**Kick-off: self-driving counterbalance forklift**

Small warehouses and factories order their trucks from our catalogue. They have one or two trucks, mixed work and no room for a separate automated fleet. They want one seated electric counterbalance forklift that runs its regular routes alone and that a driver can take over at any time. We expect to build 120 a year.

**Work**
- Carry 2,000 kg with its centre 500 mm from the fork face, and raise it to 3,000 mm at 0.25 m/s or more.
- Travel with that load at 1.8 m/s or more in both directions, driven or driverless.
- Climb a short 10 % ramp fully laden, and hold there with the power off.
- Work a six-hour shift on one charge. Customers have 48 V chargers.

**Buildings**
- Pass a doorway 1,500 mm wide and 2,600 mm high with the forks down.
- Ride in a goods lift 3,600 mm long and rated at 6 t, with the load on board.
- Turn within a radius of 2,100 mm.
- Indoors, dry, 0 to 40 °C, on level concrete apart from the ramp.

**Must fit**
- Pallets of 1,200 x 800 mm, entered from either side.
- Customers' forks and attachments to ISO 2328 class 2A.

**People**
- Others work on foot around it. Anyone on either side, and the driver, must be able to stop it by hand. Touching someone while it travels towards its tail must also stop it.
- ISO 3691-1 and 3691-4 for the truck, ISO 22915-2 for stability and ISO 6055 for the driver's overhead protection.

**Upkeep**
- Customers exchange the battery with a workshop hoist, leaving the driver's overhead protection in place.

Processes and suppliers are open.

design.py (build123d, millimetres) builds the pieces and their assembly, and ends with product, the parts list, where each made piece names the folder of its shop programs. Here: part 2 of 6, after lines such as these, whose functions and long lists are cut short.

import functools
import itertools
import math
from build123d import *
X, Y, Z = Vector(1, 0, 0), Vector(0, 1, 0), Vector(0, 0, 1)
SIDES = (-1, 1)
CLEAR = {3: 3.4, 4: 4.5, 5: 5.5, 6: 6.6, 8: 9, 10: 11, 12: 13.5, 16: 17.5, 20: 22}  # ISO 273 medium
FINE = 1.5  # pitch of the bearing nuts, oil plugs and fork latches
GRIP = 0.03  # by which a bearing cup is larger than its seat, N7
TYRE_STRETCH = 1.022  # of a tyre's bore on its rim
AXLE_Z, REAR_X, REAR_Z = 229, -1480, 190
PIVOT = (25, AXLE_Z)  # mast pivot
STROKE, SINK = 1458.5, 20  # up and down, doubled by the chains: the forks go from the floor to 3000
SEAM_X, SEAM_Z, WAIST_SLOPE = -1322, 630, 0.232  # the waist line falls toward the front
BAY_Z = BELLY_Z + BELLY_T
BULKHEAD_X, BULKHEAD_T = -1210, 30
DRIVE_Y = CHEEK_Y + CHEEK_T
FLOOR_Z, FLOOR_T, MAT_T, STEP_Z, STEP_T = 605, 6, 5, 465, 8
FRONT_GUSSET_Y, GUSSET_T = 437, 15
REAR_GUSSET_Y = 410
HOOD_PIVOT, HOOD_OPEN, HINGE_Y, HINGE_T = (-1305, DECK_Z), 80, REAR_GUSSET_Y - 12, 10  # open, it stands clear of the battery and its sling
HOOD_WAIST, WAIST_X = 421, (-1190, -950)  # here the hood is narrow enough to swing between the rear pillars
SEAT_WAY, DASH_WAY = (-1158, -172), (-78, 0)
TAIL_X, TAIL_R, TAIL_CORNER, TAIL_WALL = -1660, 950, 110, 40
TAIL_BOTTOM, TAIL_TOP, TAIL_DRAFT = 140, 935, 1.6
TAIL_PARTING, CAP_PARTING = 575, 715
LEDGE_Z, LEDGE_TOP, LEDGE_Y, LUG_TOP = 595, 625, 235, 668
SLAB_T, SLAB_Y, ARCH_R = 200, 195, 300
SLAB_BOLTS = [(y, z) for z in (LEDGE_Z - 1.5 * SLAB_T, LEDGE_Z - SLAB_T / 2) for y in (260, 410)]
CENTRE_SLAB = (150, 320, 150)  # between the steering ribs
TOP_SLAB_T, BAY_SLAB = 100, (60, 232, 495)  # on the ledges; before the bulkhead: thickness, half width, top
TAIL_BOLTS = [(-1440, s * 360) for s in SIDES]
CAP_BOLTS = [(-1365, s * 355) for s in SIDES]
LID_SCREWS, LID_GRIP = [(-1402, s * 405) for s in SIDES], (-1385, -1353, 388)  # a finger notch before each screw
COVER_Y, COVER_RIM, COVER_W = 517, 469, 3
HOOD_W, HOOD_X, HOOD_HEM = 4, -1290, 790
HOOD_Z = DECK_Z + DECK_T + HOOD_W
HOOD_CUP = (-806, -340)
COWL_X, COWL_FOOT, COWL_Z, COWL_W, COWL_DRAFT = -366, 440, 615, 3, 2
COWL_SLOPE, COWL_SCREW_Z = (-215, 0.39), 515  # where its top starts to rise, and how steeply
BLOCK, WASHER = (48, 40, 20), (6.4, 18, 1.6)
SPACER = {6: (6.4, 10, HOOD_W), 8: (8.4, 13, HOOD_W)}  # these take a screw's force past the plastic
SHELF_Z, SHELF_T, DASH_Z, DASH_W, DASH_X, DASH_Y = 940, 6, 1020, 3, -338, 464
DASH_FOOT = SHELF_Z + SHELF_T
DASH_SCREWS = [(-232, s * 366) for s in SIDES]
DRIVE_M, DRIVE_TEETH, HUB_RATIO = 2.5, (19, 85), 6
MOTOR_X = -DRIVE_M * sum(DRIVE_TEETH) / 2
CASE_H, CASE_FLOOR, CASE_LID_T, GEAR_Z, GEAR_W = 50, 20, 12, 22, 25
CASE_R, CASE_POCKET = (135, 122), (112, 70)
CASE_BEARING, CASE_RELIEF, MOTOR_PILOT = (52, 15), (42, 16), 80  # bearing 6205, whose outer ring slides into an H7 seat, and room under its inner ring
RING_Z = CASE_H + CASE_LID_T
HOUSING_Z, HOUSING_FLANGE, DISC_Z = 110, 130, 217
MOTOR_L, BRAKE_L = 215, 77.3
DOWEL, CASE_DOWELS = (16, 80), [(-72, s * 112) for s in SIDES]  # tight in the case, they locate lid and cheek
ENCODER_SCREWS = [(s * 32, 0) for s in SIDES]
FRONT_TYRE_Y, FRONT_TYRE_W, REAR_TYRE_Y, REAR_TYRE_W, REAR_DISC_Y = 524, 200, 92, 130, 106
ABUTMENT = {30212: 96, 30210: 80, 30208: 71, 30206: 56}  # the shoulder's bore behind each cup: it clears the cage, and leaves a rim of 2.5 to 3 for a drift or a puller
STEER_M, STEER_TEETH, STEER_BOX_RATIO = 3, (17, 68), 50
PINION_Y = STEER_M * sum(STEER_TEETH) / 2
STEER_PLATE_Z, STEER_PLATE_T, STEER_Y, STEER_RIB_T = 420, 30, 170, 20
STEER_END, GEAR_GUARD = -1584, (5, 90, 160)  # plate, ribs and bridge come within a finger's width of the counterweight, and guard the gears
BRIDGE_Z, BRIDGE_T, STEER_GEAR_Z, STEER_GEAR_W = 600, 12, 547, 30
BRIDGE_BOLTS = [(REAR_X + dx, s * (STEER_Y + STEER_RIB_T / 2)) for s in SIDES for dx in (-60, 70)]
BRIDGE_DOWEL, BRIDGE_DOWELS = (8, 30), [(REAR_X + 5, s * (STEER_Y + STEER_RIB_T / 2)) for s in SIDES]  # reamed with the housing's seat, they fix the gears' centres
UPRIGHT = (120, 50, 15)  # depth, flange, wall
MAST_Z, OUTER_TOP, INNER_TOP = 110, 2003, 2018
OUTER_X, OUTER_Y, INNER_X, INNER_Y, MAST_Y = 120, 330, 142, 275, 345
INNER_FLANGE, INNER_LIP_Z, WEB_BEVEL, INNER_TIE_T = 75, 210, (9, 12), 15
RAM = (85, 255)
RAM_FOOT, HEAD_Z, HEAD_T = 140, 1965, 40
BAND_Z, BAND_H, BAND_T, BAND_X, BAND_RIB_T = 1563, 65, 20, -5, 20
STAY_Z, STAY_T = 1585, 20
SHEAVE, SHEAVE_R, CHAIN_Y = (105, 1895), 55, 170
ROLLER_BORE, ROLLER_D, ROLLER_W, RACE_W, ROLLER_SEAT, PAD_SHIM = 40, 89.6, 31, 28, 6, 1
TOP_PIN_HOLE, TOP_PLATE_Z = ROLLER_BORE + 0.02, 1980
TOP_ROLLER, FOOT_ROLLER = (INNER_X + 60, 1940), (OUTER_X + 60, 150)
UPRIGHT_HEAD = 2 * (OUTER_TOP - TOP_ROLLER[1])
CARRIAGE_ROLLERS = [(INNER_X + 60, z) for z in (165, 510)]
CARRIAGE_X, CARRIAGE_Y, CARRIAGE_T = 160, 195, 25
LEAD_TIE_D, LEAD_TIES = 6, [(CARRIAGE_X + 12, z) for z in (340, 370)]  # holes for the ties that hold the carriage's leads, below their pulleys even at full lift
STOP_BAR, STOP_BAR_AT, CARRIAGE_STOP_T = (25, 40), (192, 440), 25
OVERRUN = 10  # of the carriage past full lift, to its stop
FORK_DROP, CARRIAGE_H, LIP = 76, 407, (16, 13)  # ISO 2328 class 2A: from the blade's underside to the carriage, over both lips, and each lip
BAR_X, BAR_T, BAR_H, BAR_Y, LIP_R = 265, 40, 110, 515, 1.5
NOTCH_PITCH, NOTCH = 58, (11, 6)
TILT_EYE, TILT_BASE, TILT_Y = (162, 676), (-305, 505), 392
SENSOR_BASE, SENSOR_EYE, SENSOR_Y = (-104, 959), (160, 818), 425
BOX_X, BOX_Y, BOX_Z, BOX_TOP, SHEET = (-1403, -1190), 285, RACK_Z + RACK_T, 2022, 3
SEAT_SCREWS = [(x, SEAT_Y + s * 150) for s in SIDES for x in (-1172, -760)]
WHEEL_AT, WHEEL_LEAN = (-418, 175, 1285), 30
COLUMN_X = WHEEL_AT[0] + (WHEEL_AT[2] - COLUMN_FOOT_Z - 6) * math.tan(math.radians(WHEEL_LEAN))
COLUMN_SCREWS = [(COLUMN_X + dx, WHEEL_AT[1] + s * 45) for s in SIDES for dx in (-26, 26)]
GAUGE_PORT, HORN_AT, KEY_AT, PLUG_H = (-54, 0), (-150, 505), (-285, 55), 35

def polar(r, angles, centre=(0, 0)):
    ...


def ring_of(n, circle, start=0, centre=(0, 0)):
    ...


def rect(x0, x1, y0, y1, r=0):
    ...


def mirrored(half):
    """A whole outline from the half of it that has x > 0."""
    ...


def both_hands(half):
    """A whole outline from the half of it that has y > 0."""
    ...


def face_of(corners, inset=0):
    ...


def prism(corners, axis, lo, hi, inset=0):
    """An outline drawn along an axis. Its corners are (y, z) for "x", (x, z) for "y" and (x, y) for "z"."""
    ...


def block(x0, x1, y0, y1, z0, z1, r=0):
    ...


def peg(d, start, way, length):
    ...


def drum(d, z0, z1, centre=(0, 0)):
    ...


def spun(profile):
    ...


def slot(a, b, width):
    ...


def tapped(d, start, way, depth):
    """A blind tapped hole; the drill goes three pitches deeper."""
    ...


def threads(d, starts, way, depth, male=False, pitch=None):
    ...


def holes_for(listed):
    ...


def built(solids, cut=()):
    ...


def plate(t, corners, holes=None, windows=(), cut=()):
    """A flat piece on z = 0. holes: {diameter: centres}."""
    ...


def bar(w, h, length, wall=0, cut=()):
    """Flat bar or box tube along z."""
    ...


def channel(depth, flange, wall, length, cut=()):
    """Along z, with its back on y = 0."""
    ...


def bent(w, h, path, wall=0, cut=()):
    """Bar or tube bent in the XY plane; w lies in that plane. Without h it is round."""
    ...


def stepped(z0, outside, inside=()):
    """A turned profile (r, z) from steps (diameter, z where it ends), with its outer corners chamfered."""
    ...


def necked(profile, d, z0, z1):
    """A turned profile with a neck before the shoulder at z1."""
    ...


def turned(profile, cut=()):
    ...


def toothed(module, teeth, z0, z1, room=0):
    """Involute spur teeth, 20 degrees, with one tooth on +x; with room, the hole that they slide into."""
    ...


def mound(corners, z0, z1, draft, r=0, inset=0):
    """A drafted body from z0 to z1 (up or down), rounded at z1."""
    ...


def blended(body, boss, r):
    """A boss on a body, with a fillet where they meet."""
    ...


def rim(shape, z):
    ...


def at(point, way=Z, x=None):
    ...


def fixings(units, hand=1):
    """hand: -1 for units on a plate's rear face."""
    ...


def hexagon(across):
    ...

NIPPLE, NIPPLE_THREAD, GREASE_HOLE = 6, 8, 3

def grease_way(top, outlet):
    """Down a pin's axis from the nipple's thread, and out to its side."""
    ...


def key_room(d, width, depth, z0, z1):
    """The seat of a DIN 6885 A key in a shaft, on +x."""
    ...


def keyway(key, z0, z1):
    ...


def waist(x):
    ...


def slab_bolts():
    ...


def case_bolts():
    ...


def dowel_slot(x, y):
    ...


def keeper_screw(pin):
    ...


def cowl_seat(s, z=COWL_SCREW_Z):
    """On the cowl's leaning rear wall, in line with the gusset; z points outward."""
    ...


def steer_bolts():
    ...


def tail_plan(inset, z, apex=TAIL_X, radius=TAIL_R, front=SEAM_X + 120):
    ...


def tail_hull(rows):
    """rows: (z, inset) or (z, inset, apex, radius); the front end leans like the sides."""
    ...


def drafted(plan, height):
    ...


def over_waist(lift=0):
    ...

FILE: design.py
@functools.cache
def cap_body():
    """The upper tail as its pattern has it."""
    widest = tail_plan(15, CAP_PARTING, -1657, front=SEAM_X + 180)
    hull = Solid.make_loft([widest, tail_plan(21, TAIL_TOP, -1634, 1080, SEAM_X + 170)], ruled=True) + drafted(widest, 600 - CAP_PARTING)
    return hull.fillet(22, [e for e in rim(hull, TAIL_TOP) if e.center().X < SEAM_X + 100])


def cap_hull(inset):
    return tail_hull([(590, 15 + inset, -1657, TAIL_R), (CAP_PARTING, 15 + inset, -1657, TAIL_R), (TAIL_TOP - 28, 20 + inset, -1637, 1064)])


def panes(grow=0):
    outlines = [rect(-100, 100, 755, 848, 14)] + [[(s * 138, 755, 14), (s * 305, 748, 14), (s * 352, 852, 10), (s * 138, 848, 14)] for s in SIDES]
    return [prism(p, "x", -1700, -1440, -grow) for p in outlines]


@functools.cache
def cap_room():
    """The hollow, less the backs of the three pockets."""
    hatch = prism(both_hands([(-1100, 385), (-1440, 385, 50), (-1535, 130, 400)]), "z", 880, 1000)
    return cap_hull(42) - [p - cap_hull(74) for p in panes(12)] + hatch


@functools.cache
def cap_pockets():
    surround = prism(mirrored([(314, 735, 22), (372, 864, 14)]), "x", -1700, -1480) - cap_hull(6)
    return surround.fuse(*[p - cap_hull(62) for p in panes()])


def cap_lugs():
    return [block(x - 30, x + 30, math.copysign(abs(y) - 30, y), math.copysign(484, y), LEDGE_TOP, LUG_TOP) for x, y in CAP_BOLTS]


@functools.cache
def cap_casting():
    with BuildPart() as tail:
        add(cap_body() & over_waist(1))
        add([cap_room(), cap_pockets(), block(SEAM_X, 0, -600, 600, 0, 1000)], mode=Mode.SUBTRACT)
        add(cap_lugs())
    return tail.part


def make_upper_tail():
    holes = [peg(CLEAR[16], (*p, LUG_TOP), -Z, LUG_TOP - LEDGE_TOP) for p in CAP_BOLTS] + [peg(8, (*p, TAIL_TOP), -Z, 28) for p in LID_SCREWS]
    return built([cap_casting()], holes)


def slab_outline():
    room = Face(tail_plan(TAIL_WALL + 15, 0, front=BULKHEAD_X)) & face_of(rect(-1540, BULKHEAD_X, SLAB_Y, 500))
    return (room - Face(Wire.make_circle(ARCH_R - 35)).moved(Pos(REAR_X, 0, 0))).face()


def make_weight_slab():
    front = [tapped(20, (BULKHEAD_X, y, SLAB_T / 2), -X, 45) for y, _ in SLAB_BOLTS[:2]]
    ends = [tapped(20, (*TAIL_BOLTS[1], z), way, 40) for z, way in ((0, Z), (SLAB_T, -Z))]
    return plate(SLAB_T, slab_outline(), cut=front + ends)


def make_centre_slab():
    long, wide, high = CENTRE_SLAB
    return plate(high, rect(BULKHEAD_X - long, BULKHEAD_X, -wide / 2, wide / 2), cut=[tapped(20, (BULKHEAD_X, y, high / 2), -X, 45) for y, _ in slab_bolts()[-2:]])


def make_top_slab():
    room = (Face(tail_plan(66, 0, -1657, front=BULKHEAD_X)) & face_of(rect(-1700, -1402, 200, 500))).face()
    return plate(TOP_SLAB_T, room, {CLEAR[20]: TAIL_BOLTS[1:]})


def make_bay_slab():
    thick, half, top = BAY_SLAB
    return plate(thick, rect(-half, half, BAY_Z, top))


def make_gear_guard():  # behind the hole in the tow recess, it keeps fingers from the steering gear
    return bar(*GEAR_GUARD)


def make_tail_lid():
    (rear, front, inner), edge = LID_GRIP, 424
    grip = [(front, edge, 3), (front, inner, 4), (rear, inner, 4), (rear, edge, 3)]
    outline = both_hands([(HOOD_X - 4, HINGE_Y - 16), (-1324, HINGE_Y - 16, 6), (-1324, edge), *grip, (-1497, edge, 60), (-1590, 140, 650)])
    return plate(SHEET, outline, {CLEAR[8]: LID_SCREWS})


# Thermoformed covers. Each is its outer form less the same form drawn one wall further in

def side_cover_form(w):
    """Drawn in (x, z), rising from its rim along the third axis."""
    rear, front, deep = SEAM_X + 2, -605, COVER_Y - COVER_RIM
    outline = [(rear, waist(rear) + 2, 18), (front, waist(front) + 2, 18), (front, 898, 85), (-950, 935, 1500), (rear, 935, 18)]
    body = mound(outline, -10, deep - w, 3, 14 - w, w)
    recess = mound([(-1228, 700, 22), (-975, 645, 22), (-1085, 818, 60), (-1228, 830, 22)], deep + 1, deep - 24 - w, 24, 6 + w, -w / math.cos(math.radians(24)))
    body -= recess
    return body.fillet(6 - w, [e for e in rim(body, deep - w) if -1245 < e.center().X < -960 and 635 < e.center().Y < 850 and e.center().Y > waist(e.center().X) + 50])


def make_right_side_cover():
    with BuildPart() as cover:
        add(side_cover_form(0))
        add([side_cover_form(COVER_W), block(-1400, 0, 0, 1000, -20, 0)], mode=Mode.SUBTRACT)
    return cover.part


def make_left_side_cover():
    with BuildPart() as cover:
        add(make_right_side_cover())
        mirror(about=Plane.XZ, mode=Mode.REPLACE)
    return cover.part


def hood_form(w):
    top = HOOD_Z - w
    foot = HOOD_HEM - 25
    body = prism([(-1330, foot), (-603, foot), (-615, HOOD_Z, 120), (-1330, HOOD_Z)], "y", -500, 500, w)
    tray = mound(rect(-1150, -735, -415, -205, 36), HOOD_Z - 8, HOOD_Z + 55 - w, 8, 9 - w, w)
    tray -= mound(rect(-1120, -905, -387, -233, 18), HOOD_Z + 56, HOOD_Z + 16 - w, 8, 5 + w, -w)
    tray = tray.fillet(9 - w, [e for e in rim(tray, HOOD_Z + 55 - w) if -1126 < e.center().X < -895 and -393 < e.center().Y < -227])
    rim_z = HOOD_Z + 74 - w
    ring = Pos(*HOOD_CUP) * spun([(0, HOOD_Z + 45), (50 - w, HOOD_Z + 45), (48 - w, rim_z, 7 - w), (0, rim_z)])
    clip = mound(rect(-893, -863, -362, -234, 14.9), HOOD_Z + 46, HOOD_Z + 69 - w, 8, 10 - w, w)
    rest = mound(rect(-835, -772, -276, -232, 21), HOOD_Z + 46, rim_z, 8, 11 - w, w)
    for boss in (ring, clip, rest):
        tray = blended(tray, boss, 3 + w)
    tray -= Pos(*HOOD_CUP) * spun([(0, HOOD_Z + 24 - w), (27 + 0.9 * w, HOOD_Z + 24 - w, 5 + w), (32 + 0.9 * w, rim_z), (0, rim_z)])
    tray = tray.fillet(7 - w, [e for e in rim(tray, rim_z) if math.dist(tuple(e @ 0)[:2], HOOD_CUP) < 33 + w])
    ribs = [mound(rect(-1165, -1010, y - 26, y + 26, 22), HOOD_Z - 6, HOOD_Z + 16 - w, 20, 9 - w, w / math.cos(math.radians(20))) for y in (-45, 85)]
    swell = Solid.make_sphere(150 - w).moved(Pos(-1090, 300, HOOD_Z - 130)) & block(-1300, -900, 100, 490, top - 1, 1000)
    return body.fuse(tray, swell, *ribs)


HOOD_NOTCH = [(-1330, REAR_GUSSET_Y - 3, 0), (WAIST_X[0], REAR_GUSSET_Y - 3, 6), (WAIST_X[0], HOOD_WAIST, 6), (WAIST_X[1], HOOD_WAIST, 9), (WAIST_X[1], 500, 0), (-1330, 500, 0)]


def make_hood():
    with BuildPart() as hood:
        add(hood_form(0))
        add(hood_form(HOOD_W), mode=Mode.SUBTRACT)
        add(block(HOOD_X, -500, -COVER_RIM + 1, COVER_RIM - 1, HOOD_HEM, 1100), mode=Mode.INTERSECT)
        add([prism([(x, s * y, r) for x, y, r in HOOD_NOTCH], "z", 900, 1000) for s in SIDES], mode=Mode.SUBTRACT)
        add([drum(d, 920, 950, p) for d, places in ((SPACER[8][1] + 0.5, SEAT_SCREWS), (25, [SEAT_WAY])) for p in places], mode=Mode.SUBTRACT)
    return hood.part


def cowl_form(w):
    plan = [(COWL_X, -280), (COWL_X, -497, 42), (-250, -497, 60), (-135, -533, 60), (80, -533), (80, -280)]
    body = mound(plan, COWL_FOOT, 760, COWL_DRAFT, 0, w) & prism([(-420, 400), (120, 400), (120, COWL_Z + (120 - COWL_SLOPE[0]) * COWL_SLOPE[1]), (COWL_SLOPE[0], COWL_Z, 250), (-420, COWL_Z)], "y", -600, 600, w)
    edges = [e for e in body.edges() if min((e @ u).Z for u in (0, 1)) > 600 and abs(e.center().Y) > 300 and e.center().X < 60]
    return body.fillet(22 - w, edges)


COWL_NOTCH = rect(-165, 60, -511, -320, 9)  # for the pillar and the tilt cylinder
COWL_FRONT = [(-190, 440), (-146, 472), (-80, 502), (-10, 512), (6, 512), (-44, 720), (60, 720), (60, 440)]


def make_right_cowl():
    with BuildPart() as cowl:
        add(cowl_form(0))
        add(cowl_form(COWL_W), mode=Mode.SUBTRACT)
        add(block(-400, 6, -560, -DRIVE_Y - 1, STEP_Z + 1, 800), mode=Mode.INTERSECT)
        add([prism(COWL_NOTCH, "z", 590, 800), prism(COWL_FRONT, "y", -560, -480), cowl_seat(-1) * drum(CLEAR[6], -5, 1)], mode=Mode.SUBTRACT)
    return cowl.part


def make_left_cowl():
    with BuildPart() as cowl:
        add(make_right_cowl())
        mirror(about=Plane.XZ, mode=Mode.REPLACE)
    return cowl.part


def make_cover_block():
    return plate(BLOCK[2], rect(0, BLOCK[0], -BLOCK[1] / 2, BLOCK[1] / 2), cut=[tapped(6, (0, 0, BLOCK[2] / 2), X, 22)])


POD = Pos(-232, -185, DASH_Z + 38) * Rot(0, -18, 0)  # the instrument's face
POD_SCREWS = [(-48, -60), (-48, 60)]
VENT_PANEL = 3  # stands proud of the dash's rear wall
DASH_VENTS = [((y + 9, 986), (y - 9, 960)) for y in range(-135, -256, -40)]


def dash_form(w):
    body = mound(rect(DASH_X, -124, -DASH_Y - 1, DASH_Y + 1, 30), DASH_FOOT - 15, DASH_Z - w, 4, 22 - w, w)
    pivot = mound(rect(DASH_X - 46, DASH_X + 45, -52, 36, 30), DASH_FOOT - 15, 1006 - w, 4, 22 - w, w)  # the cover of the column's pivot
    shoulder = mound(rect(DASH_X - 66, DASH_X + 18, 335, 435, 30), DASH_FOOT - 15, 1040 - w, 4, 12 - w, w)
    cap = Pos(DASH_X - 24, 385) * spun([(0, 1030), (18 - w, 1030), (16 - w, 1052 - w, 6 - w), (0, 1052 - w)])
    for boss in (pivot, shoulder, cap):
        body = blended(body, boss, 4 + w)
    body += mound(rect(DASH_X - VENT_PANEL, DASH_X + 40, -300, -85, 14), DASH_FOOT - 15, 1001 - w, 4, 5 - w, w)
    body += [mound(rect(x - 80, x + 80, y - 70, y + 70, 40), DASH_Z - 8, DASH_Z + 14 - w, 8, 7 - w, w) for x, y in DASH_SCREWS]
    body -= [mound(rect(x - 60, x + 60, y - 50, y + 50, 20), DASH_Z + 15, DASH_FOOT + DASH_W - w, 5, 5 + w, -w) for x, y in DASH_SCREWS]
    body = body.fillet(7 - w, [e for e in rim(body, DASH_Z + 14 - w) if abs(e.center().X - DASH_SCREWS[1][0]) < 64 and abs(abs(e.center().Y) - DASH_SCREWS[1][1]) < 54])
    body -= mound(rect(-299, -166, WHEEL_AT[1] - 80, WHEEL_AT[1] + 80, 20), DASH_Z + 1, DASH_FOOT + DASH_W - w, 5, 5 + w, -w)
    body = body.fillet(8 - w, [e for e in rim(body, DASH_Z - w) if -309 < e.center().X < -160 and abs(e.center().Y - WHEEL_AT[1]) < 90])
    pod = mound([(-309, -283, 30), (-152, -283, 70), (-152, -87, 70), (-309, -87, 30)], DASH_Z - 8, 1120, 6, 0, w) - POD * block(-200, 200, -200, 200, -w, 200)
    return body.fuse(pod.fillet(10 - w, [e for e in pod.edges() if abs((POD.inverse() * Pos(e @ 0.5)).position.Z + w) < 1e-3]))


def make_dash():
    with BuildPart() as dash:
        add(dash_form(0))
        add([dash_form(DASH_W), block(-420, 0, -500, 500, 900, DASH_FOOT)], mode=Mode.SUBTRACT)
        add([drum(d, 940, 955, p) for d, places in ((6.6, DASH_SCREWS), (SPACER[6][1] + 0.5, COLUMN_SCREWS), (20, [(COLUMN_X, WHEEL_AT[1])])) for p in places], mode=Mode.SUBTRACT)
        add(drum(22.5, DASH_Z - 10, DASH_Z, KEY_AT), mode=Mode.SUBTRACT)
        add([POD * drum(d, -8, 2, p) for d, places in ((CLEAR[4], POD_SCREWS), (20, [(0, 0)])) for p in places], mode=Mode.SUBTRACT)
        add([prism(slot(*vent, 12), "x", -345, -325) for vent in DASH_VENTS], mode=Mode.SUBTRACT)
    return dash.part


# Wheel drives. They run in oil, with liquid gasket on their faces and sealant on the motor screws and plugs

PINION_KEY, GEAR_KEY = (22, 6, 6, 3.5, GEAR_Z + 1, GEAR_Z + 23), (30, 8, 7, 4, GEAR_Z + 1, GEAR_Z + 24)
MOTOR_SCREWS = polar(55, (90, 180, 270), (MOTOR_X, 0))
CASE_SCREWS = polar(123.5, (-25, 25))
HUB_BOLTS, WHEEL_BOLTS = ring_of(5, 176, 60), ring_of(5, 160, 24)  # wheel: 5 x M16 on 160, pilot 110
BRAKE_SCREWS, BRAKE_KEY = ring_of(3, 145), (30, 8, 7, 4, 13, 38)
OIL_PORTS = [at((s * 8, s * (CASE_R[0] - 2), (CASE_FLOOR + CASE_H) / 2), Y * s) for s in SIDES]  # the upper one fills and breathes, the lower one drains
LEVEL_PORT = at((CASE_R[0] - 2, 0, (CASE_FLOOR + CASE_H) / 2), X)  # the oil stands at the axle's height
OIL_WAY, OIL_WAYS = 14, [(0, s * 67) for s in SIDES]  # through lid and ring: oil below and air above reach the planets and the wheel bearings
SPLINE, SPLINE_Z = (1, 40), (85, 101)  # module and teeth


def case_outline():
    front, rear = CASE_R
    turn = math.degrees(math.acos((rear - front) / MOTOR_X))
    a, b = polar(front, (180 - turn, 0, turn - 180)), polar(rear, (turn - 180, 180, 180 - turn), (MOTOR_X, 0))
    return Face(Wire([Edge.make_three_point_arc(*a[::-1]), Edge.make_line(a[0], b[2]), Edge.make_three_point_arc(*b[::-1]), Edge.make_line(b[0], a[2])]))


def make_gear_case():
    with BuildPart() as case:
        extrude(case_outline(), CASE_H, dir=Z, taper=1.5)
        add([drum(2 * CASE_POCKET[0], CASE_FLOOR, CASE_H), drum(2 * CASE_POCKET[1], CASE_FLOOR, CASE_H, (MOTOR_X, 0))], mode=Mode.SUBTRACT)
        add([*[drum(d, CASE_FLOOR - deep, CASE_FLOOR) for d, deep in (CASE_BEARING, CASE_RELIEF)], drum(MOTOR_PILOT, 0, CASE_FLOOR, (MOTOR_X, 0))], mode=Mode.SUBTRACT)
        add([drum(CLEAR[10], 0, CASE_H, p) for p in case_bolts()] + [drum(CLEAR[8], 0, CASE_FLOOR, p) for p in MOTOR_SCREWS], mode=Mode.SUBTRACT)
        add([tapped(10, (*p, CASE_H), -Z, 22) for p in CASE_SCREWS], mode=Mode.SUBTRACT)
        add([drum(DOWEL[0], 0, CASE_H, p) for p in CASE_DOWELS] + [port * drum(12, -30, 5) for port in OIL_PORTS + [LEVEL_PORT]], mode=Mode.SUBTRACT)
    return case.part


def make_gear_case_lid():
    holes = {CLEAR[10]: case_bolts() + CASE_SCREWS, 12: HUB_BOLTS, DOWEL[0]: CASE_DOWELS[:1], 70: [(0, 0)], OIL_WAY: OIL_WAYS}
    return plate(CASE_LID_T, case_outline(), holes, [dowel_slot(*CASE_DOWELS[1])])


def make_case_breather():
    return built([drum(12, -10, 3), prism(hexagon(17), "z", 3, 9), drum(9, 9, 13), drum(17, 13, 20)], [drum(4, -10, 12), peg(2, (-5, 0, 11), X, 10)])


def gear_blank(module, teeth, bore, z0, z1, hub=()):
    return stepped(z0, [*hub, (module * (teeth + 2), z1)], [(bore, z1)])


def gear(module, teeth, blank, key):
    z0, z1 = min(z for _, z in blank), max(z for _, z in blank)
    with BuildPart() as piece:
        add(turned(blank, [keyway(key, z0, z1)]))
        add(toothed(module, teeth, z0, z1), mode=Mode.INTERSECT)
    return piece.part


DRIVE_PINION = gear_blank(DRIVE_M, DRIVE_TEETH[0], PINION_KEY[0], GEAR_Z, GEAR_Z + GEAR_W)
DRIVE_GEAR = gear_blank(DRIVE_M, DRIVE_TEETH[1], GEAR_KEY[0], GEAR_Z, GEAR_Z + GEAR_W)


def make_drive_pinion():
    return gear(DRIVE_M, DRIVE_TEETH[0], DRIVE_PINION, PINION_KEY)


def make_drive_gear():
    return gear(DRIVE_M, DRIVE_TEETH[1], DRIVE_GEAR, GEAR_KEY)


MOTOR_THREADS = (threads(8, [(x - MOTOR_X, y, 0) for x, y in MOTOR_SCREWS], -Z, 18) + threads(8, [(*p, -MOTOR_L) for p in BRAKE_SCREWS], Z, 18))


def make_traction_stator():
    shell = spun([(12.6, 4), (40, 4), (40, 0), (90, 0), (90, -22), (86, -22), (86, -193), (90, -193), (90, -MOTOR_L), (15.1, -MOTOR_L), (15.1, -190), (52, -190), (52, -25), (12.6, -25)])
    ribs = [Rot(0, 0, a) * block(84, 90, -2, 2, -193, -22) for a in range(0, 360, 30)]
    return built([shell, *ribs], holes_for(MOTOR_THREADS))


def make_traction_rotor():
    shaft = spun([(0, GEAR_Z + GEAR_W), (11.02, GEAR_Z + GEAR_W), (11.02, GEAR_Z), (12.5, GEAR_Z), (12.5, -25.5), (51.5, -25.5), (51.5, -189.5), (15.01, -189.5), (15.01, -MOTOR_L - 44), (5, -MOTOR_L - 44), (5, -MOTOR_L - BRAKE_L - 14), (0, -MOTOR_L - BRAKE_L - 14)])
    brake_seat = Pos(0, 0, -MOTOR_L) * Rot(180, 0, 0) * key_room(BRAKE_KEY[0], BRAKE_KEY[1], *BRAKE_KEY[3:])
    return built([shaft], [key_room(PINION_KEY[0], PINION_KEY[1], *PINION_KEY[3:]), brake_seat])


BRAKE_THREADS = threads(4, [(*p, BRAKE_L) for p in ENCODER_SCREWS], -Z, 10)


def make_brake_body():
    release = [drum(10, BRAKE_L, BRAKE_L + 24, (-68, 0)), drum(20, BRAKE_L + 24, BRAKE_L + 42, (-68, 0))]  # frees the wheel for towing
    return built([drum(165, 0, BRAKE_L), *release], [drum(132, 11, 22.3), drum(49, 0, BRAKE_L), *[drum(8.4, 0, BRAKE_L, p) for p in BRAKE_SCREWS], *holes_for(BRAKE_THREADS)])


def make_brake_disc():
    return built([drum(130, 11.15, 22.15), drum(48, 11.15, 41)], [drum(BRAKE_KEY[0], 0, 45), keyway(BRAKE_KEY, 0, 45)])


def make_encoder():
    """Hollow-shaft encoder on its spring plate."""
    return built([drum(36, 0, 24), prism(slot(*ENCODER_SCREWS, 14), "z", 0, 3)], [drum(10.1, 0, 18), *[drum(4.5, 0, 3, p) for p in ENCODER_SCREWS]])


def make_planetary_ring():
    holes = [drum(d, RING_Z, HOUSING_Z, p) for d, places in ((CLEAR[12], HUB_BOLTS), (OIL_WAY, OIL_WAYS)) for p in places]
    return built([drum(200, RING_Z, HOUSING_Z), drum(70, CASE_H + 1, RING_Z)], [drum(150, RING_Z + 6, HOUSING_Z), drum(35.2, CASE_H, HOUSING_Z), *holes])


def make_planetary_sun():
    top = GEAR_Z + GEAR_W
    shaft = spun([(0, 5.5), (12.505, 5.5), (12.505, CASE_FLOOR), (15.02, CASE_FLOOR), (15.02, top), (17.5, top), (17.5, 83), (0, 83)])
    return built([shaft], [key_room(GEAR_KEY[0], GEAR_KEY[1], *GEAR_KEY[3:])])


def make_planetary_carrier():
    planets = [drum(57, RING_Z + 6.5, 86, p) for p in ring_of(3, 92.4)]
    return built([drum(140, 84, HOUSING_Z - 3), *planets], [toothed(*SPLINE, 84, HOUSING_Z, 0.08)])


HUB_BEARING_Z = (147.75, 160)  # the backs of the two cups
HUB_HOUSING = stepped(HOUSING_Z - 2.5, [(149.9, HOUSING_Z), (200, HOUSING_FLANGE), (135, 196)], [(90 - GRIP, HUB_BEARING_Z[0]), (ABUTMENT[30210], HUB_BEARING_Z[1] - 7),
                       (ABUTMENT[30212], HUB_BEARING_Z[1]), (110 - GRIP, 196)])

HUB_SEATS = [(50.02, 126.5, 150), (60.02, 158, 183.75), (75, 183.75, 199)]  # ground: m6 under the two cones, and the seal's track
HUB_NECK, HUB_THREAD = (37.3, SPLINE_Z[1], 111), (45, 111, 123)  # the hob runs out in the neck
HUB_SHAFT = necked(stepped(SPLINE_Z[0], [(SPLINE[0] * (SPLINE[1] + 2), HUB_NECK[2]), (HUB_THREAD[0], HUB_SEATS[0][1]), HUB_SEATS[0][::2], (56, HUB_SEATS[1][1]),
                                         HUB_SEATS[1][::2], HUB_SEATS[2][::2], (204, DISC_Z), (109.9, DISC_Z + 14)]), *HUB_NECK)


def make_hub_housing():
    return turned(HUB_HOUSING, [drum(CLEAR[12], HOUSING_Z, HOUSING_FLANGE, p) for p in HUB_BOLTS])


def make_hub_shaft():
    gaps = drum(60, *SPLINE_Z) - toothed(*SPLINE, *SPLINE_Z)
    return turned(HUB_SHAFT, [gaps, *[drum(d, 199, DISC_Z, p) for d, places in ((16, WHEEL_BOLTS), (19, HUB_BOLTS)) for p in places]])  # the plain holes let the key reach the housing's bolts


def tyre(radius, width, seat, lugs):
    """A solid tyre with staggered lugs and a row of wear marks between them, about z = 0."""
    h = width / 2
    wall = [(seat / TYRE_STRETCH, h - 16), (seat + 24, h - 16), (seat + 36, h, 14), (radius - 22, h), (radius - 5, h - 10), (radius, h - 28)]
    body = spun(both_hands(wall))
    groove = lambda s: prism([(-16, s * 6), (-6, s * 6), (10, s * h * 0.45), (10, s * (h + 1)), (-4, s * (h + 1)), (-2, s * h * 0.5)], "x", radius - 17, radius + 5)
    mark = prism(ring_of(4, 10), "x", radius - 8, radius + 5)
    return built([body], [Rot(0, 0, 360 * (k + 0.5 + s / 4) / lugs) * groove(s) for k in range(lugs) for s in SIDES] + [Rot(0, 0, 360 * (k + 0.6) / lugs) * mark for k in range(lugs)])


def wheel_rim(seat, width, disc, t, pilot, d, bolts):
    """disc: the bolting face, from the tyre's middle."""
    h, inner = width / 2 - 16, seat - 9
    profile = [(inner, -h - 8), (seat + 23, -h - 8), (seat + 23, -h), (seat, -h), (seat, h), (seat + 23, h), (seat + 23, h + 12, 4), (seat + 13, h + 12, 3), (seat + 11, h + 5), (seat + 4, h + 5),
               (seat + 2, h + 10, 2), (inner, h + 8, 4), (inner - 2, disc + t, 6), (pilot / 2, disc + t), (pilot / 2, disc), (inner, disc)]
    return turned(profile, [drum(CLEAR[d], disc, disc + t, p) for p in bolts])


def make_front_tyre():
    return tyre(AXLE_Z, FRONT_TYRE_W, 127, 22)


def make_front_rim():
    return wheel_rim(127, FRONT_TYRE_W, DRIVE_Y + DISC_Z - FRONT_TYRE_Y, 12, 110, 16, WHEEL_BOLTS)


# Steering unit, with greased bearings and gears
# Post and housing are drawn at their height above the floor

REAR_WHEEL_BOLTS = ring_of(5, 140, 54)
POST_BEARING_Z = (439.75, 510)
POST_SHOULDER, SETTING_RING = 507, (50.1, 58, 4.75)  # the ring is chosen to set the bearings, so the nut is drawn hard on the gear
STEER_KEY, STEER_PINION_KEY = (50, 14, 9, 5.5, 533, 573), (25, 8, 7, 4, STEER_GEAR_Z + 1, STEER_GEAR_Z + 29)
STEER_HOUSING = stepped(403, [(190, STEER_PLATE_Z), (129.9, 530)], [(110 - GRIP, POST_BEARING_Z[0]), (ABUTMENT[30212], POST_BEARING_Z[1] - 15), (ABUTMENT[30210], POST_BEARING_Z[1]), (90 - GRIP, 530)])
STEER_POST = stepped(386, [(115, 400), (75, 416), (60, 442), (56, POST_SHOULDER), (50.02, 575), (45, 595), (10, BRIDGE_Z + BRIDGE_T + 14)])
POST_THREAD = (45, 595, 578.5)
STEER_GEAR = gear_blank(STEER_M, STEER_TEETH[1], 49.98, 531.75, STEER_GEAR_Z + STEER_GEAR_W, [(110, STEER_GEAR_Z)])  # its hub roofs the upper bearing
STEER_PINION = gear_blank(STEER_M, STEER_TEETH[0], 24.98, STEER_GEAR_Z, STEER_GEAR_Z + STEER_GEAR_W)
STEER_MOTOR_SCREWS = ring_of(4, 95, 45)
STEER_MOTOR_THREADS = threads(8, [(*p, 0) for p in STEER_MOTOR_SCREWS], Z, 17)
LEG_T = 40
STUB = [(50, 34), (40, 56), (34, 88), (30, 106.5), (25, 124)]
REAR_AXLE = stepped(-STUB[-1][1], [(d, -z) for (d, _), (_, z) in zip(STUB[:0:-1], STUB[-2::-1])] + STUB)
AXLE_THREAD = (25, 124, 110)
REAR_BEARING_Z = (53.75, 90)
REAR_HUB = stepped(25, [(100, 92), (170, REAR_DISC_Y), (84.9, 128)], [(80 - GRIP, REAR_BEARING_Z[0]), (ABUTMENT[30208], REAR_BEARING_Z[1] - 10), (ABUTMENT[30206], REAR_BEARING_Z[1]), (62 - GRIP, 128)])
HUB_CAP = [(26, 120), (30.4, 120), (31.03, 121.5), (31.03, 128), (41, 128), (41, 150), (36, 156), (0, 156), (0, 150), (26, 150)]


def make_steer_housing():
    return turned(STEER_HOUSING, [drum(12, 403, STEER_PLATE_Z, (x - REAR_X, y)) for x, y in steer_bolts()])


def make_steer_post():
    return turned(STEER_POST, [key_room(STEER_KEY[0], STEER_KEY[1], *STEER_KEY[3:])])


def make_steer_leg():
    return plate(LEG_T, mirrored([(50, REAR_Z - 50, 49), (46, 386)]), {50.2: [(0, REAR_Z)]})


def make_rear_axle():
    return turned(REAR_AXLE)


def make_rear_hub():
    return turned(REAR_HUB, [drum(12, 92, REAR_DISC_Y, p) for p in REAR_WHEEL_BOLTS])


def make_hub_cap():
    return turned(HUB_CAP)


def make_steer_gear():
    return gear(STEER_M, STEER_TEETH[1], STEER_GEAR, STEER_KEY)


def make_steer_pinion():
    return gear(STEER_M, STEER_TEETH[0], STEER_PINION, STEER_PINION_KEY)


def make_steer_bridge():  # carries the motor and the encoder, and roofs the gears
    motor = [(REAR_X + x, PINION_Y + y) for x, y in STEER_MOTOR_SCREWS]
    holes = {CLEAR[10]: BRIDGE_BOLTS, BRIDGE_DOWEL[0]: BRIDGE_DOWELS, CLEAR[8]: motor, 60: [(REAR_X, PINION_Y)], 16.5: [(REAR_X, 0)], 4: [(REAR_X + x, y) for x, y in ENCODER_SCREWS]}
    edge = STEER_Y + STEER_RIB_T + 5
    return plate(BRIDGE_T, both_hands([(BULKHEAD_X - CENTRE_SLAB[0] - 5, edge, 8), (STEER_END - 2, edge, 8), (STEER_END - 23, 70)]), holes)


def make_steer_motor():
    """Gearbox and motor, standing on z = 0."""
    solids = [prism(rect(-45, 45, -45, 45, 8), "z", 0, 22), drum(59.9, -8, 0), drum(86, 22, 105), prism(rect(-48, 48, -48, 48, 14), "z", 135, 275), drum(60, 105, 135)]
    return built(solids, [drum(30.1, -8, 40), *holes_for(STEER_MOTOR_THREADS)])


PINION_THREADS = threads(8, [(0, 0, STEER_GEAR_Z + 0.5)], Z, 20)


def make_steer_motor_shaft():
    top = BRIDGE_Z + BRIDGE_T
    return built([drum(25.01, STEER_GEAR_Z + 0.5, STEER_GEAR_Z + STEER_GEAR_W), drum(30, STEER_GEAR_Z + STEER_GEAR_W, top + 39.9)], [key_room(25, 8, *STEER_PINION_KEY[3:]), *holes_for(PINION_THREADS)])


def make_rear_tyre():
    return tyre(REAR_Z, REAR_TYRE_W, 110, 20)


def make_rear_rim():
    return wheel_rim(110, REAR_TYRE_W, REAR_DISC_Y - REAR_TYRE_Y, 10, 85, 12, REAR_WHEEL_BOLTS)


# Both weldments are stress-relieved and straightened before they are bored

def outer_upright(s):
    """The web, from the foot to the upright head."""
    box = [peg(6, (0, 0, z - MAST_Z), Y, UPRIGHT[2]) for _, z in junction_screws() if s > 0]
    return built([prism(web_section(), "z", 0, OUTER_TOP - UPRIGHT_HEAD - MAST_Z)], box)


def make_upright_head():
    """The upright's top end, without a front flange, so that the top roller has room."""
    # It is bored together with the top plate, and both are then welded on, above the foot roller's track
    depth, flange, wall = UPRIGHT
    seat = peg(TOP_PIN_HOLE, (TOP_ROLLER[0] - OUTER_X - depth / 2, 0, UPRIGHT_HEAD / 2), Y, wall)
    return channel(*UPRIGHT, UPRIGHT_HEAD, [seat, block(depth / 2 - wall, depth / 2, wall, flange, 0, UPRIGHT_HEAD)])


def make_right_outer_upright():
    return outer_upright(-1)


def make_left_outer_upright():
    return outer_upright(1)


def web_section():
    half, wall = UPRIGHT[0] / 2 - UPRIGHT[2], UPRIGHT[2]
    return mirrored([(half, 0), (half, wall - WEB_BEVEL[1]), (half - WEB_BEVEL[0], wall)])


def make_inner_web():
    return built([prism(web_section(), "z", 0, INNER_TOP - MAST_Z)])


def make_outer_flange():
    """Drawn in (y, z). The foot roller runs inside the web; the upright head stands in the notch."""
    inside, head = OUTER_Y - UPRIGHT[1], OUTER_TOP - UPRIGHT_HEAD
    return plate(UPRIGHT[2], [(inside, MAST_Z), (MAST_Y, MAST_Z), (MAST_Y, OUTER_TOP), (OUTER_Y, OUTER_TOP), (OUTER_Y, head), (inside, head)])


def make_inner_flange():
    """Drawn in (y, z). The carriage's rollers run inside the web and the top roller outside; the notch clears the foot roller."""
    inside = INNER_Y - UPRIGHT[1]
    outside = inside + INNER_FLANGE
    return plate(UPRIGHT[2], [(inside, MAST_Z), (INNER_Y, MAST_Z), (INNER_Y, INNER_LIP_Z, 8), (outside, INNER_LIP_Z), (outside, INNER_TOP), (inside, INNER_TOP)])


def make_top_plate():
    (x, z), top = TOP_ROLLER, TOP_PLATE_Z
    outline = [(-68, 1900, 12), (103, 1788, 30), (240, 1770, 40), (240, top, 25), (-68, top, 35)]
    return plate(20, outline, {35: [(83, z)], TOP_PIN_HOLE: [TOP_ROLLER]}, cut=[peg(8, (x, top, 10), -Y, top - z)])


BRACE = ((-56, 1908), (20, 1972))


def make_top_brace():
    return plate(10, rect(0, math.dist(*BRACE), -MAST_Y, MAST_Y))


BAND = [(228, -MAST_Y - BAND_T / 2), (BAND_X, -MAST_Y - BAND_T / 2, 70), (BAND_X, MAST_Y + BAND_T / 2, 70), (228, MAST_Y + BAND_T / 2)]


def make_mast_band():
    return bent(BAND_T, BAND_H, BAND)


def make_band_rib():
    """Stiffens the band's corner."""
    x, y, r = BAND_X - BAND_T / 2, MAST_Y + BAND_T, BAND[2][2] + BAND_T / 2
    corner = face_of([(x, y - r + 22), (x, y, 45), (x + r - 22, y), (x + r - 22, y - r + 22)]) - face_of(rect(x, x + 4 * r, y - 4 * r, y, r))
    return plate(BAND_RIB_T, corner.face())


def make_cylinder_stay():
    inside = BAND_X + BAND_T / 2
    return plate(STAY_T, [(inside, 140), (76, 140, 8), (80, 205), (OUTER_X + 2, 212, 8), (OUTER_X + 2, 277), (OUTER_X, 279), (OUTER_X, MAST_Y), (inside, MAST_Y, 62)], {61.5: [RAM], CLEAR[16]: [(SHEAVE[0] - SHEAVE_R, CHAIN_Y)], 14: [STAY_WAY]})


def make_chain_guard():
    return bar(5, 75, 320)


SOCKET_Y, SOCKETS = 225, [(s * 28, -78) for s in SIDES]


def make_socket_bracket():
    return plate(8, [(-52, 0), (-52, -100, 8), (52, -100, 8), (52, 0)], {16: SOCKETS})


def make_mast_socket():
    return built([drum(16, -14, 0), prism(hexagon(22), "z", 0, 7), drum(15, 7, 38)])


JUNCTION_AT = (OUTER_X + UPRIGHT[0] / 2, 835)


def junction_screws():
    return [(JUNCTION_AT[0], JUNCTION_AT[1] + s * 98) for s in SIDES]


def make_junction_box():
    heads = [peg(6, (x, s * 85, 152), Y * -s, 1) for s in SIDES for x in (-24, 24)]
    return built([block(-44, 44, -85, 85, 0, 174), block(-20, 20, -110, 110, 0, 4)], [block(-42, 42, -83, 83, 4, 172), *heads, *[drum(6.6, 0, 4, (0, z - JUNCTION_AT[1])) for _, z in junction_screws()]])


WIRE_BOX, WIRE_BOX_AT = (60, 110, 80), (RAM[0], 0)


def make_foot_tie():
    return plate(RAM_FOOT - MAST_Z, both_hands([(OUTER_X, 322), (84, 322), (84, 296, 10), (52, 296)]), {CLEAR[12]: [(RAM[0], s * RAM[1]) for s in SIDES], 6: fixings({"encoder": (WIRE_BOX, [WIRE_BOX_AT])})})


FOOT_GUSSET_Y, FOOT_GUSSET_T = 286, 10


def make_foot_gusset():  # hangs the foot tie on the upright, beside the ram
    return plate(FOOT_GUSSET_T, [(56, RAM_FOOT), (OUTER_X, RAM_FOOT), (OUTER_X, 222), (108, 222), (56, RAM_FOOT + 12)])


PIVOT_Y, PIVOT_T, PIVOT_SCREW, PIVOT_BORE = 298, 25, 42, 60
PIVOT_LUG = [(PIVOT[0] - 55, PIVOT[1]), (OUTER_X, PIVOT[1]), (OUTER_X, 430), (100, 430), (PIVOT[0] - 55, PIVOT[1] + 48, 10)]
PIVOT_CAP = rect(-54, 54, -45, 0)


def make_pivot_lug():
    x, z = PIVOT
    screws = [tapped(10, (x + s * PIVOT_SCREW, z, PIVOT_T / 2), Y, 26) for s in SIDES]
    return plate(PIVOT_T, PIVOT_LUG, {PIVOT_BORE: [PIVOT]}, cut=screws)


def make_pivot_cap():
    screws = [peg(CLEAR[10], (s * PIVOT_SCREW, -45, PIVOT_T / 2), Y, 45) for s in SIDES]
    return plate(PIVOT_T, PIVOT_CAP, {PIVOT_BORE: [(0, 0)]}, cut=[*screws, peg(NIPPLE, (0, -45, PIVOT_T / 2), Y, 20)])


BUSH_FLANGE, PIVOT_SHIM = 2.5, (50.2, 62, 2)  # shims of 0 to 4 take up the welded width
BUSH_GROOVE = (PIVOT_BORE - 2.5, PIVOT_T / 2 - 3, PIVOT_T / 2 + 3)
PIVOT_BUSH = stepped(0, [(PIVOT_BORE + 0.03, BUSH_GROOVE[1]), BUSH_GROOVE[::2], (PIVOT_BORE + 0.03, PIVOT_T), (72, PIVOT_T + BUSH_FLANGE)], [(50.2, PIVOT_T + BUSH_FLANGE)])


def make_pivot_bush():
    """The cap's nipple feeds the groove, and four holes lead the grease to the trunnion."""
    return turned(PIVOT_BUSH, [peg(4, (0, 0, PIVOT_T / 2), X.rotate(Axis.Z, a), PIVOT_BORE) for a in range(0, 360, 90)])


def tilt_lug(t):
    x, z = TILT_EYE
    outline = [(x - 42, z - 75), (x + 76, z - 75), (x + 76, z - 10, 20), (x + 25, z + 42, 35), (x - 42, z + 42, 40)]
    return plate(t, outline, {30.3: [TILT_EYE], 8: [keeper_screw(TILT_EYE)]})


def make_inner_tilt_lug():
    return tilt_lug(25)


def make_outer_tilt_lug():
    return tilt_lug(15)


def make_lug_bridge():
    return bar(30, 60, 44)


TILT_PIN_D, PIN_HEAD = 29.95, 5


def pin_profile(length):
    return stepped(-length, [(TILT_PIN_D, 0), (24, PIN_HEAD)])


EYE_PIN, BASE_PIN = pin_profile(84), pin_profile(122)
EYE_OUTLET, BASE_OUTLET = -37, TILT_Y - FRONT_GUSSET_Y - GUSSET_T  # in the middle of the cylinder's eye


def make_eye_pin():
    return turned(EYE_PIN, grease_way(PIN_HEAD, EYE_OUTLET))


def make_base_pin():
    return turned(BASE_PIN, grease_way(PIN_HEAD, BASE_OUTLET))


def make_pin_keeper():
    dx, dz = keeper_screw((0, 0))
    reach = math.hypot(dx, dz)
    return plate(5, [(-26, -34, 22), (reach + 13, -10, 9), (reach + 13, 10, 9), (-26, 34, 22)], {24.3: [(0, 0)], 9: [(reach, 0)]})


TILT_L = math.dist(TILT_BASE, TILT_EYE)
TILT_TRAVEL, TILT_PISTON = (-47, 13), (165, 205)  # from the rear pin, with the mast upright; a spacer, drawn as part of the barrel, ends the stroke at 2 degrees forward


def make_tilt_barrel():
    solids = [peg(82, (30, 0, 0), X, 325), peg(56, (0, -43, 0), Y, 86), block(0, 32, -20, 20, -26, 26), *[drum(24, 35, 52, (x, 0)) for x in (75, 290)]]
    return built(solids, [peg(70, (TILT_PISTON[0] + TILT_TRAVEL[0], 0, 0), X, 40 + TILT_TRAVEL[1] - TILT_TRAVEL[0]), peg(32.1, (200, 0, 0), X, 160), peg(30.1, (0, -43, 0), Y, 86)])


TILT_EYE_L = 78
TILT_ROD_END = (32, [(TILT_L - TILT_EYE_L, 0, 0)], X, TILT_EYE_L - 40)  # the eye is screwed on


def make_tilt_rod():
    spanner = prism(hexagon(34), "x", TILT_L - TILT_EYE_L - 15, TILT_L - TILT_EYE_L - 1)
    return built([peg(69.9, (TILT_PISTON[0], 0, 0), X, TILT_PISTON[1] - TILT_PISTON[0]), peg(32, (TILT_PISTON[1], 0, 0), X, TILT_L - TILT_PISTON[1] - 40), spanner])


def make_tilt_rod_eye():
    solids = [peg(41, (TILT_L - TILT_EYE_L, 0, 0), X, TILT_EYE_L - 20), peg(64, (TILT_L, -21, 0), Y, 42), peg(24, (TILT_L - 62, -18, 28), Y, 36)]
    return built(solids, [peg(30.1, (TILT_L, -21, 0), Y, 42), *holes_for(threads(*TILT_ROD_END, False, FINE))])


LIFT_BARREL_THREADS = threads(12, [(0, 0, RAM_FOOT)], Z, 22)
LIFT_ROD_THREADS = threads(12, [(0, 0, HEAD_Z)], -Z, 26)
PISTON_Z = (RAM_FOOT + 30 + SINK, RAM_FOOT + 90 + SINK)


def make_lift_barrel():
    head = PISTON_Z[1] + STROKE
    bleed = bent(10, 0, [(-20, 0), (-48, 0, 14), (-48, -60)]).moved(Pos(0, 0, 1715) * Rot(90, 0, 0))
    return built([drum(60, RAM_FOOT, 1718), drum(76, 1718, 1772), drum(62, 1772, 1782), bleed], [drum(45, PISTON_Z[0] - SINK, head), drum(36.1, head, 1800), *holes_for(LIFT_BARREL_THREADS)])


def make_lift_rod():
    return built([drum(44.9, *PISTON_Z), drum(36, PISTON_Z[1], HEAD_Z)], holes_for(LIFT_ROD_THREADS))


def make_crosshead():
    outline = both_hands([(INNER_X, 277), (58, 277, 30)])
    return plate(HEAD_T, outline, {CLEAR[12]: [(RAM[0], s * RAM[1]) for s in SIDES]})


def make_carriage_stop():  # keeps the carriage in its rails when the chains go slack
    face, tip = STOP_BAR_AT[1] + STOP_BAR[1] / 2 + STROKE + OVERRUN, STOP_BAR_AT[0] + STOP_BAR[0] / 2 + 5
    outline = [(INNER_X, HEAD_Z + 27), (INNER_X, HEAD_Z), (INNER_X - 20, HEAD_Z), (INNER_X - 20, HEAD_Z - 15), (INNER_X + 8, face), (tip, face), (tip, face + 20), (INNER_X + 14, HEAD_Z + 27)]
    return plate(CARRIAGE_STOP_T, outline)


def make_inner_tie():
    """Drawn in (y, z); its ends rise along the uprights."""
    return plate(INNER_TIE_T, mirrored([(270, -45), (270, 70), (210, 70, 5), (210, 45, 18)]))


HANGER_T, SHEAVE_W = 12, 40


def make_sheave_hanger():
    x, z = SHEAVE
    return plate(HANGER_T, [(x - 42, HEAD_Z), (x - 34, z - 32, 28), (x + 34, z - 32, 28), (x + 34, HEAD_Z)], {25.2: [SHEAVE], 6: [(x, z + 35)]})


SHEAVE_SEAT = 51.98  # the outer rings turn with the sheave, and are tight in it
SHEAVE_PROFILE = both_hands([(22, 4), (SHEAVE_SEAT / 2, 4), (SHEAVE_SEAT / 2, SHEAVE_W / 2), (56, SHEAVE_W / 2), (56, 15), (46, 15)])[::-1]
SHEAVE_PIN = stepped(-86, [(24.98, -82.1), (23.9, -80.8), (24.98, 0), (20, PIN_HEAD)])
SHEAVE_OUTLET = -HANGER_T - 1 - SHEAVE_W / 2  # between the two bearings
PULLEY_Y, PULLEY_W, PULLEY_R = 210.5, 14, 42  # the carriage's cables run over these
STAY_WAY = (SHEAVE[0] - PULLEY_R, PULLEY_Y - 4)
CABLE_PULLEY = [(12.55, -7), (47, -7), (47, -5), (PULLEY_R - 3.5, -5), (PULLEY_R - 3.5, 5), (47, 5), (47, 7), (12.55, 7)]


def make_sheave():
    return turned(SHEAVE_PROFILE)


def make_sheave_outer_ring():
    """With its rollers."""
    return built([drum(52, 0, 15)], [drum(31.56, 0, 15), drum(43, 0, 3), drum(43, 12, 15)])


def make_sheave_inner_ring():
    return built([drum(31.5, 0, 15), drum(34.9, 12.1, 15)], [drum(25, 0, 15)])


def make_sheave_shim():
    """Its hub spaces the inner ring, and its disc closes the sheave's bore."""
    return turned([(12.55, 0), (16.5, 0), (16.5, 0.3), (25.8, 0.3), (25.8, 1), (16.5, 1), (16.5, 2), (12.55, 2)])


def make_sheave_pin():
    return turned(SHEAVE_PIN, grease_way(PIN_HEAD, SHEAVE_OUTLET))


def make_cable_pulley():
    return turned(CABLE_PULLEY)


def make_circlip():  # DIN 471, 25 x 1.2, sprung into its groove
    inner, wide, lug, hole, across = 11.95, 3, 4.4, 2, 4.1
    with BuildPart() as ring:
        with BuildSketch() as flat:
            with Locations((0, 0.2 * wide)):
                Circle(inner + 0.8 * wide)
            with Locations((-across, -0.6 * inner), (across, -0.6 * inner)):
                Rectangle(4, inner + lug, align=(Align.CENTER, Align.MAX))
            Circle(inner + lug, mode=Mode.INTERSECT)
            Circle(inner, mode=Mode.SUBTRACT)
            Rectangle(4.2, inner + 2 * lug, align=(Align.CENTER, Align.MAX), mode=Mode.SUBTRACT)
            fillet(flat.vertices(), 0.15 * wide)
            with Locations(*[(s * across, -math.sqrt((inner + lug - hole) ** 2 - across ** 2)) for s in SIDES]):
                Circle(hole / 2, mode=Mode.SUBTRACT)
        extrude(amount=1.2)
    return ring.part


def make_sheave_keeper():
    return plate(5, rect(-17, 17, -17, 45, 12), {20.3: [(0, 0)], CLEAR[6]: [(0, 35)]})


def leaf_chain(links):
    """Leaf chain BL634, pitch 19.05, hanging up from its threaded anchor at z = 0."""
    solids = [drum(16, -60, 30), block(-10, 10, -13, 13, 30, 62)]
    for k in range(links):
        z = 52 + 19.05 * k
        leaf = slot((0, z), (0, z + 19.05), 18)
        solids += [prism(leaf, "y", a, b) for a, b in (((-13.5, -9), (-2.5, 2.5), (9, 13.5)) if k % 2 else ((-8.5, -3), (3, 8.5)))] + [peg(8, (0, -14.5, z + 19.05), Y, 29)]
    return built(solids)


CHAIN_THREADS = threads(16, [(0, 0, -60)], Z, 88, male=True)


def make_rear_chain():
    return leaf_chain(10)


def make_front_chain():
    return leaf_chain(1)


PAD_SPIGOT, PAD_PLAY, PULLER = 4.5, 0.3, 10
JOURNAL_END = ROLLER_SEAT + RACE_W + PAD_SHIM - PAD_SPIGOT - 1
WEB_GAP = OUTER_Y - UPRIGHT[2] - INNER_Y
ROLLER_STUB = stepped(0, [(52, ROLLER_SEAT), (ROLLER_BORE + 0.02, JOURNAL_END)])  # m6
TOP_PIN = stepped(-UPRIGHT[2] - JOURNAL_END, [(ROLLER_BORE + 0.01, 30)])  # k6; the web and the top plate both carry it
THRUST_PAD = stepped(-PAD_SPIGOT, [(ROLLER_BORE + 0.08, 0), (50, WEB_GAP - ROLLER_SEAT - RACE_W - PAD_SHIM - PAD_PLAY)])


def make_roller_stub():
    return turned(ROLLER_STUB)


def make_top_pin():  # a puller in its thread draws it, and the inner mast then lifts out
    return turned(TOP_PIN, [tapped(PULLER, (0, 0, max(z for _, z in TOP_PIN)), -Z, 18)])


def make_thrust_pad():  # stands proud of its roller and takes the side load on the web; shims of 0 to 3 set its play
    return turned(THRUST_PAD)


# The rollers are sold in graded diameters, and chosen to run with 0.4 of play

def make_roller_race():
    return built([drum(ROLLER_BORE + 12, 0, RACE_W), drum(ROLLER_BORE + 24, 4, RACE_W - 1)], [drum(ROLLER_BORE, 0, RACE_W)])


def make_roller_tyre():
    r, bore, face = ROLLER_D / 2, ROLLER_BORE / 2 + 6.05, 1 + ROLLER_W
    return turned([(bore, 1), (r, 1, 2), (r, face, 2.5), (bore, face), (bore, RACE_W - 0.95), (bore + 6, RACE_W - 0.95), (bore + 6, 3.95), (bore, 3.95)])


def make_sensor_post():
    length = SENSOR_Y - 6 - OUTER_Y
    return built([drum(16, 0, length)], [tapped(6, (0, 0, length), -Z, 14)])


SENSOR_L, SENSOR_END = math.dist(SENSOR_BASE, SENSOR_EYE), 198
SENSOR_TRAVEL = (-82, 68)  # at least 12 more each way than the tilt cylinders use


def make_tilt_sensor():
    end = SENSOR_END
    solids = [block(16, end, -15, 15, -15, 15, 3), peg(20, (0, -19, 0), Y, 24), block(0, 18, -5, 5, -7, 7), *[block(x, x + 20, -4, 4, -24, 24) for x in (46, end - 38)]]
    grooves = [groove for s in SIDES for side in SIDES for groove in (block(26, end - 10, s * 14, s * 16, side * 7, side * 9), block(26, end - 10, side * 7, side * 9, s * 14, s * 16))]
    return built(solids, [peg(8.1, (0, -20, 0), Y, 40), peg(6.1, (18, 0, 0), X, end), *grooves])


def make_tilt_sensor_rod():
    """Its eye screws 5 in or out, and a nut locks it."""
    solids = [peg(6, (SENSOR_L - SENSOR_END, 0, 0), X, SENSOR_END - 8), prism(hexagon(10), "x", SENSOR_L - 17, SENSOR_L - 13), peg(9, (SENSOR_L - 13, 0, 0), X, 6), peg(20, (SENSOR_L, -5.8, 0), Y, 11.6)]
    return built(solids, [peg(8.1, (SENSOR_L, -6, 0), Y, 12)])


def make_shoulder_screw(length):  # ISO 7379, shoulder 8, M6
    return built([drum(13, 0, 5.5), drum(8, -length, 0), drum(6, -length - 10, -length)], [prism(hexagon(4), "z", 2.5, 6)])


def make_sensor_tab():
    x, z = SENSOR_BASE
    return plate(8, [(-160, 915), (x + 15, 926, 10), (x + 15, z + 15, 10), (x - 14, z + 15, 5), (x - 14, SHELF_Z), (-160, SHELF_Z)], {6: [SENSOR_BASE]})


# Carriage and forks

def make_carriage_plate():
    top = CARRIAGE_ROLLERS[1][1] + 36
    return plate(CARRIAGE_T, [(CARRIAGE_X, 128, 15), (BAR_X, 128), (BAR_X, top, 15), (CARRIAGE_X, top, 15)], {LEAD_TIE_D: LEAD_TIES})


def fork_bar(notches=()):
    """Along z. The lip on which the forks hook is part of the bar, at its +x, +y corner."""
    x, y, length = BAR_T / 2, BAR_H / 2, 2 * BAR_Y
    rebate = prism([(-x, y - LIP[1]), (x - LIP[0], y - LIP[1], LIP_R), (x - LIP[0], y), (-x, y)], "z", 0, length)
    blind = [tapped(12, (0, dy, z), way, 26) for z, way in ((0, Z), (length, -Z)) for dy in (-20, 20)]
    seats = [block(0, x, y - NOTCH[1], y, BAR_Y + z - NOTCH[0] / 2, BAR_Y + z + NOTCH[0] / 2) for z in notches]
    return bar(BAR_T, BAR_H, length, cut=[rebate, *blind, *seats])
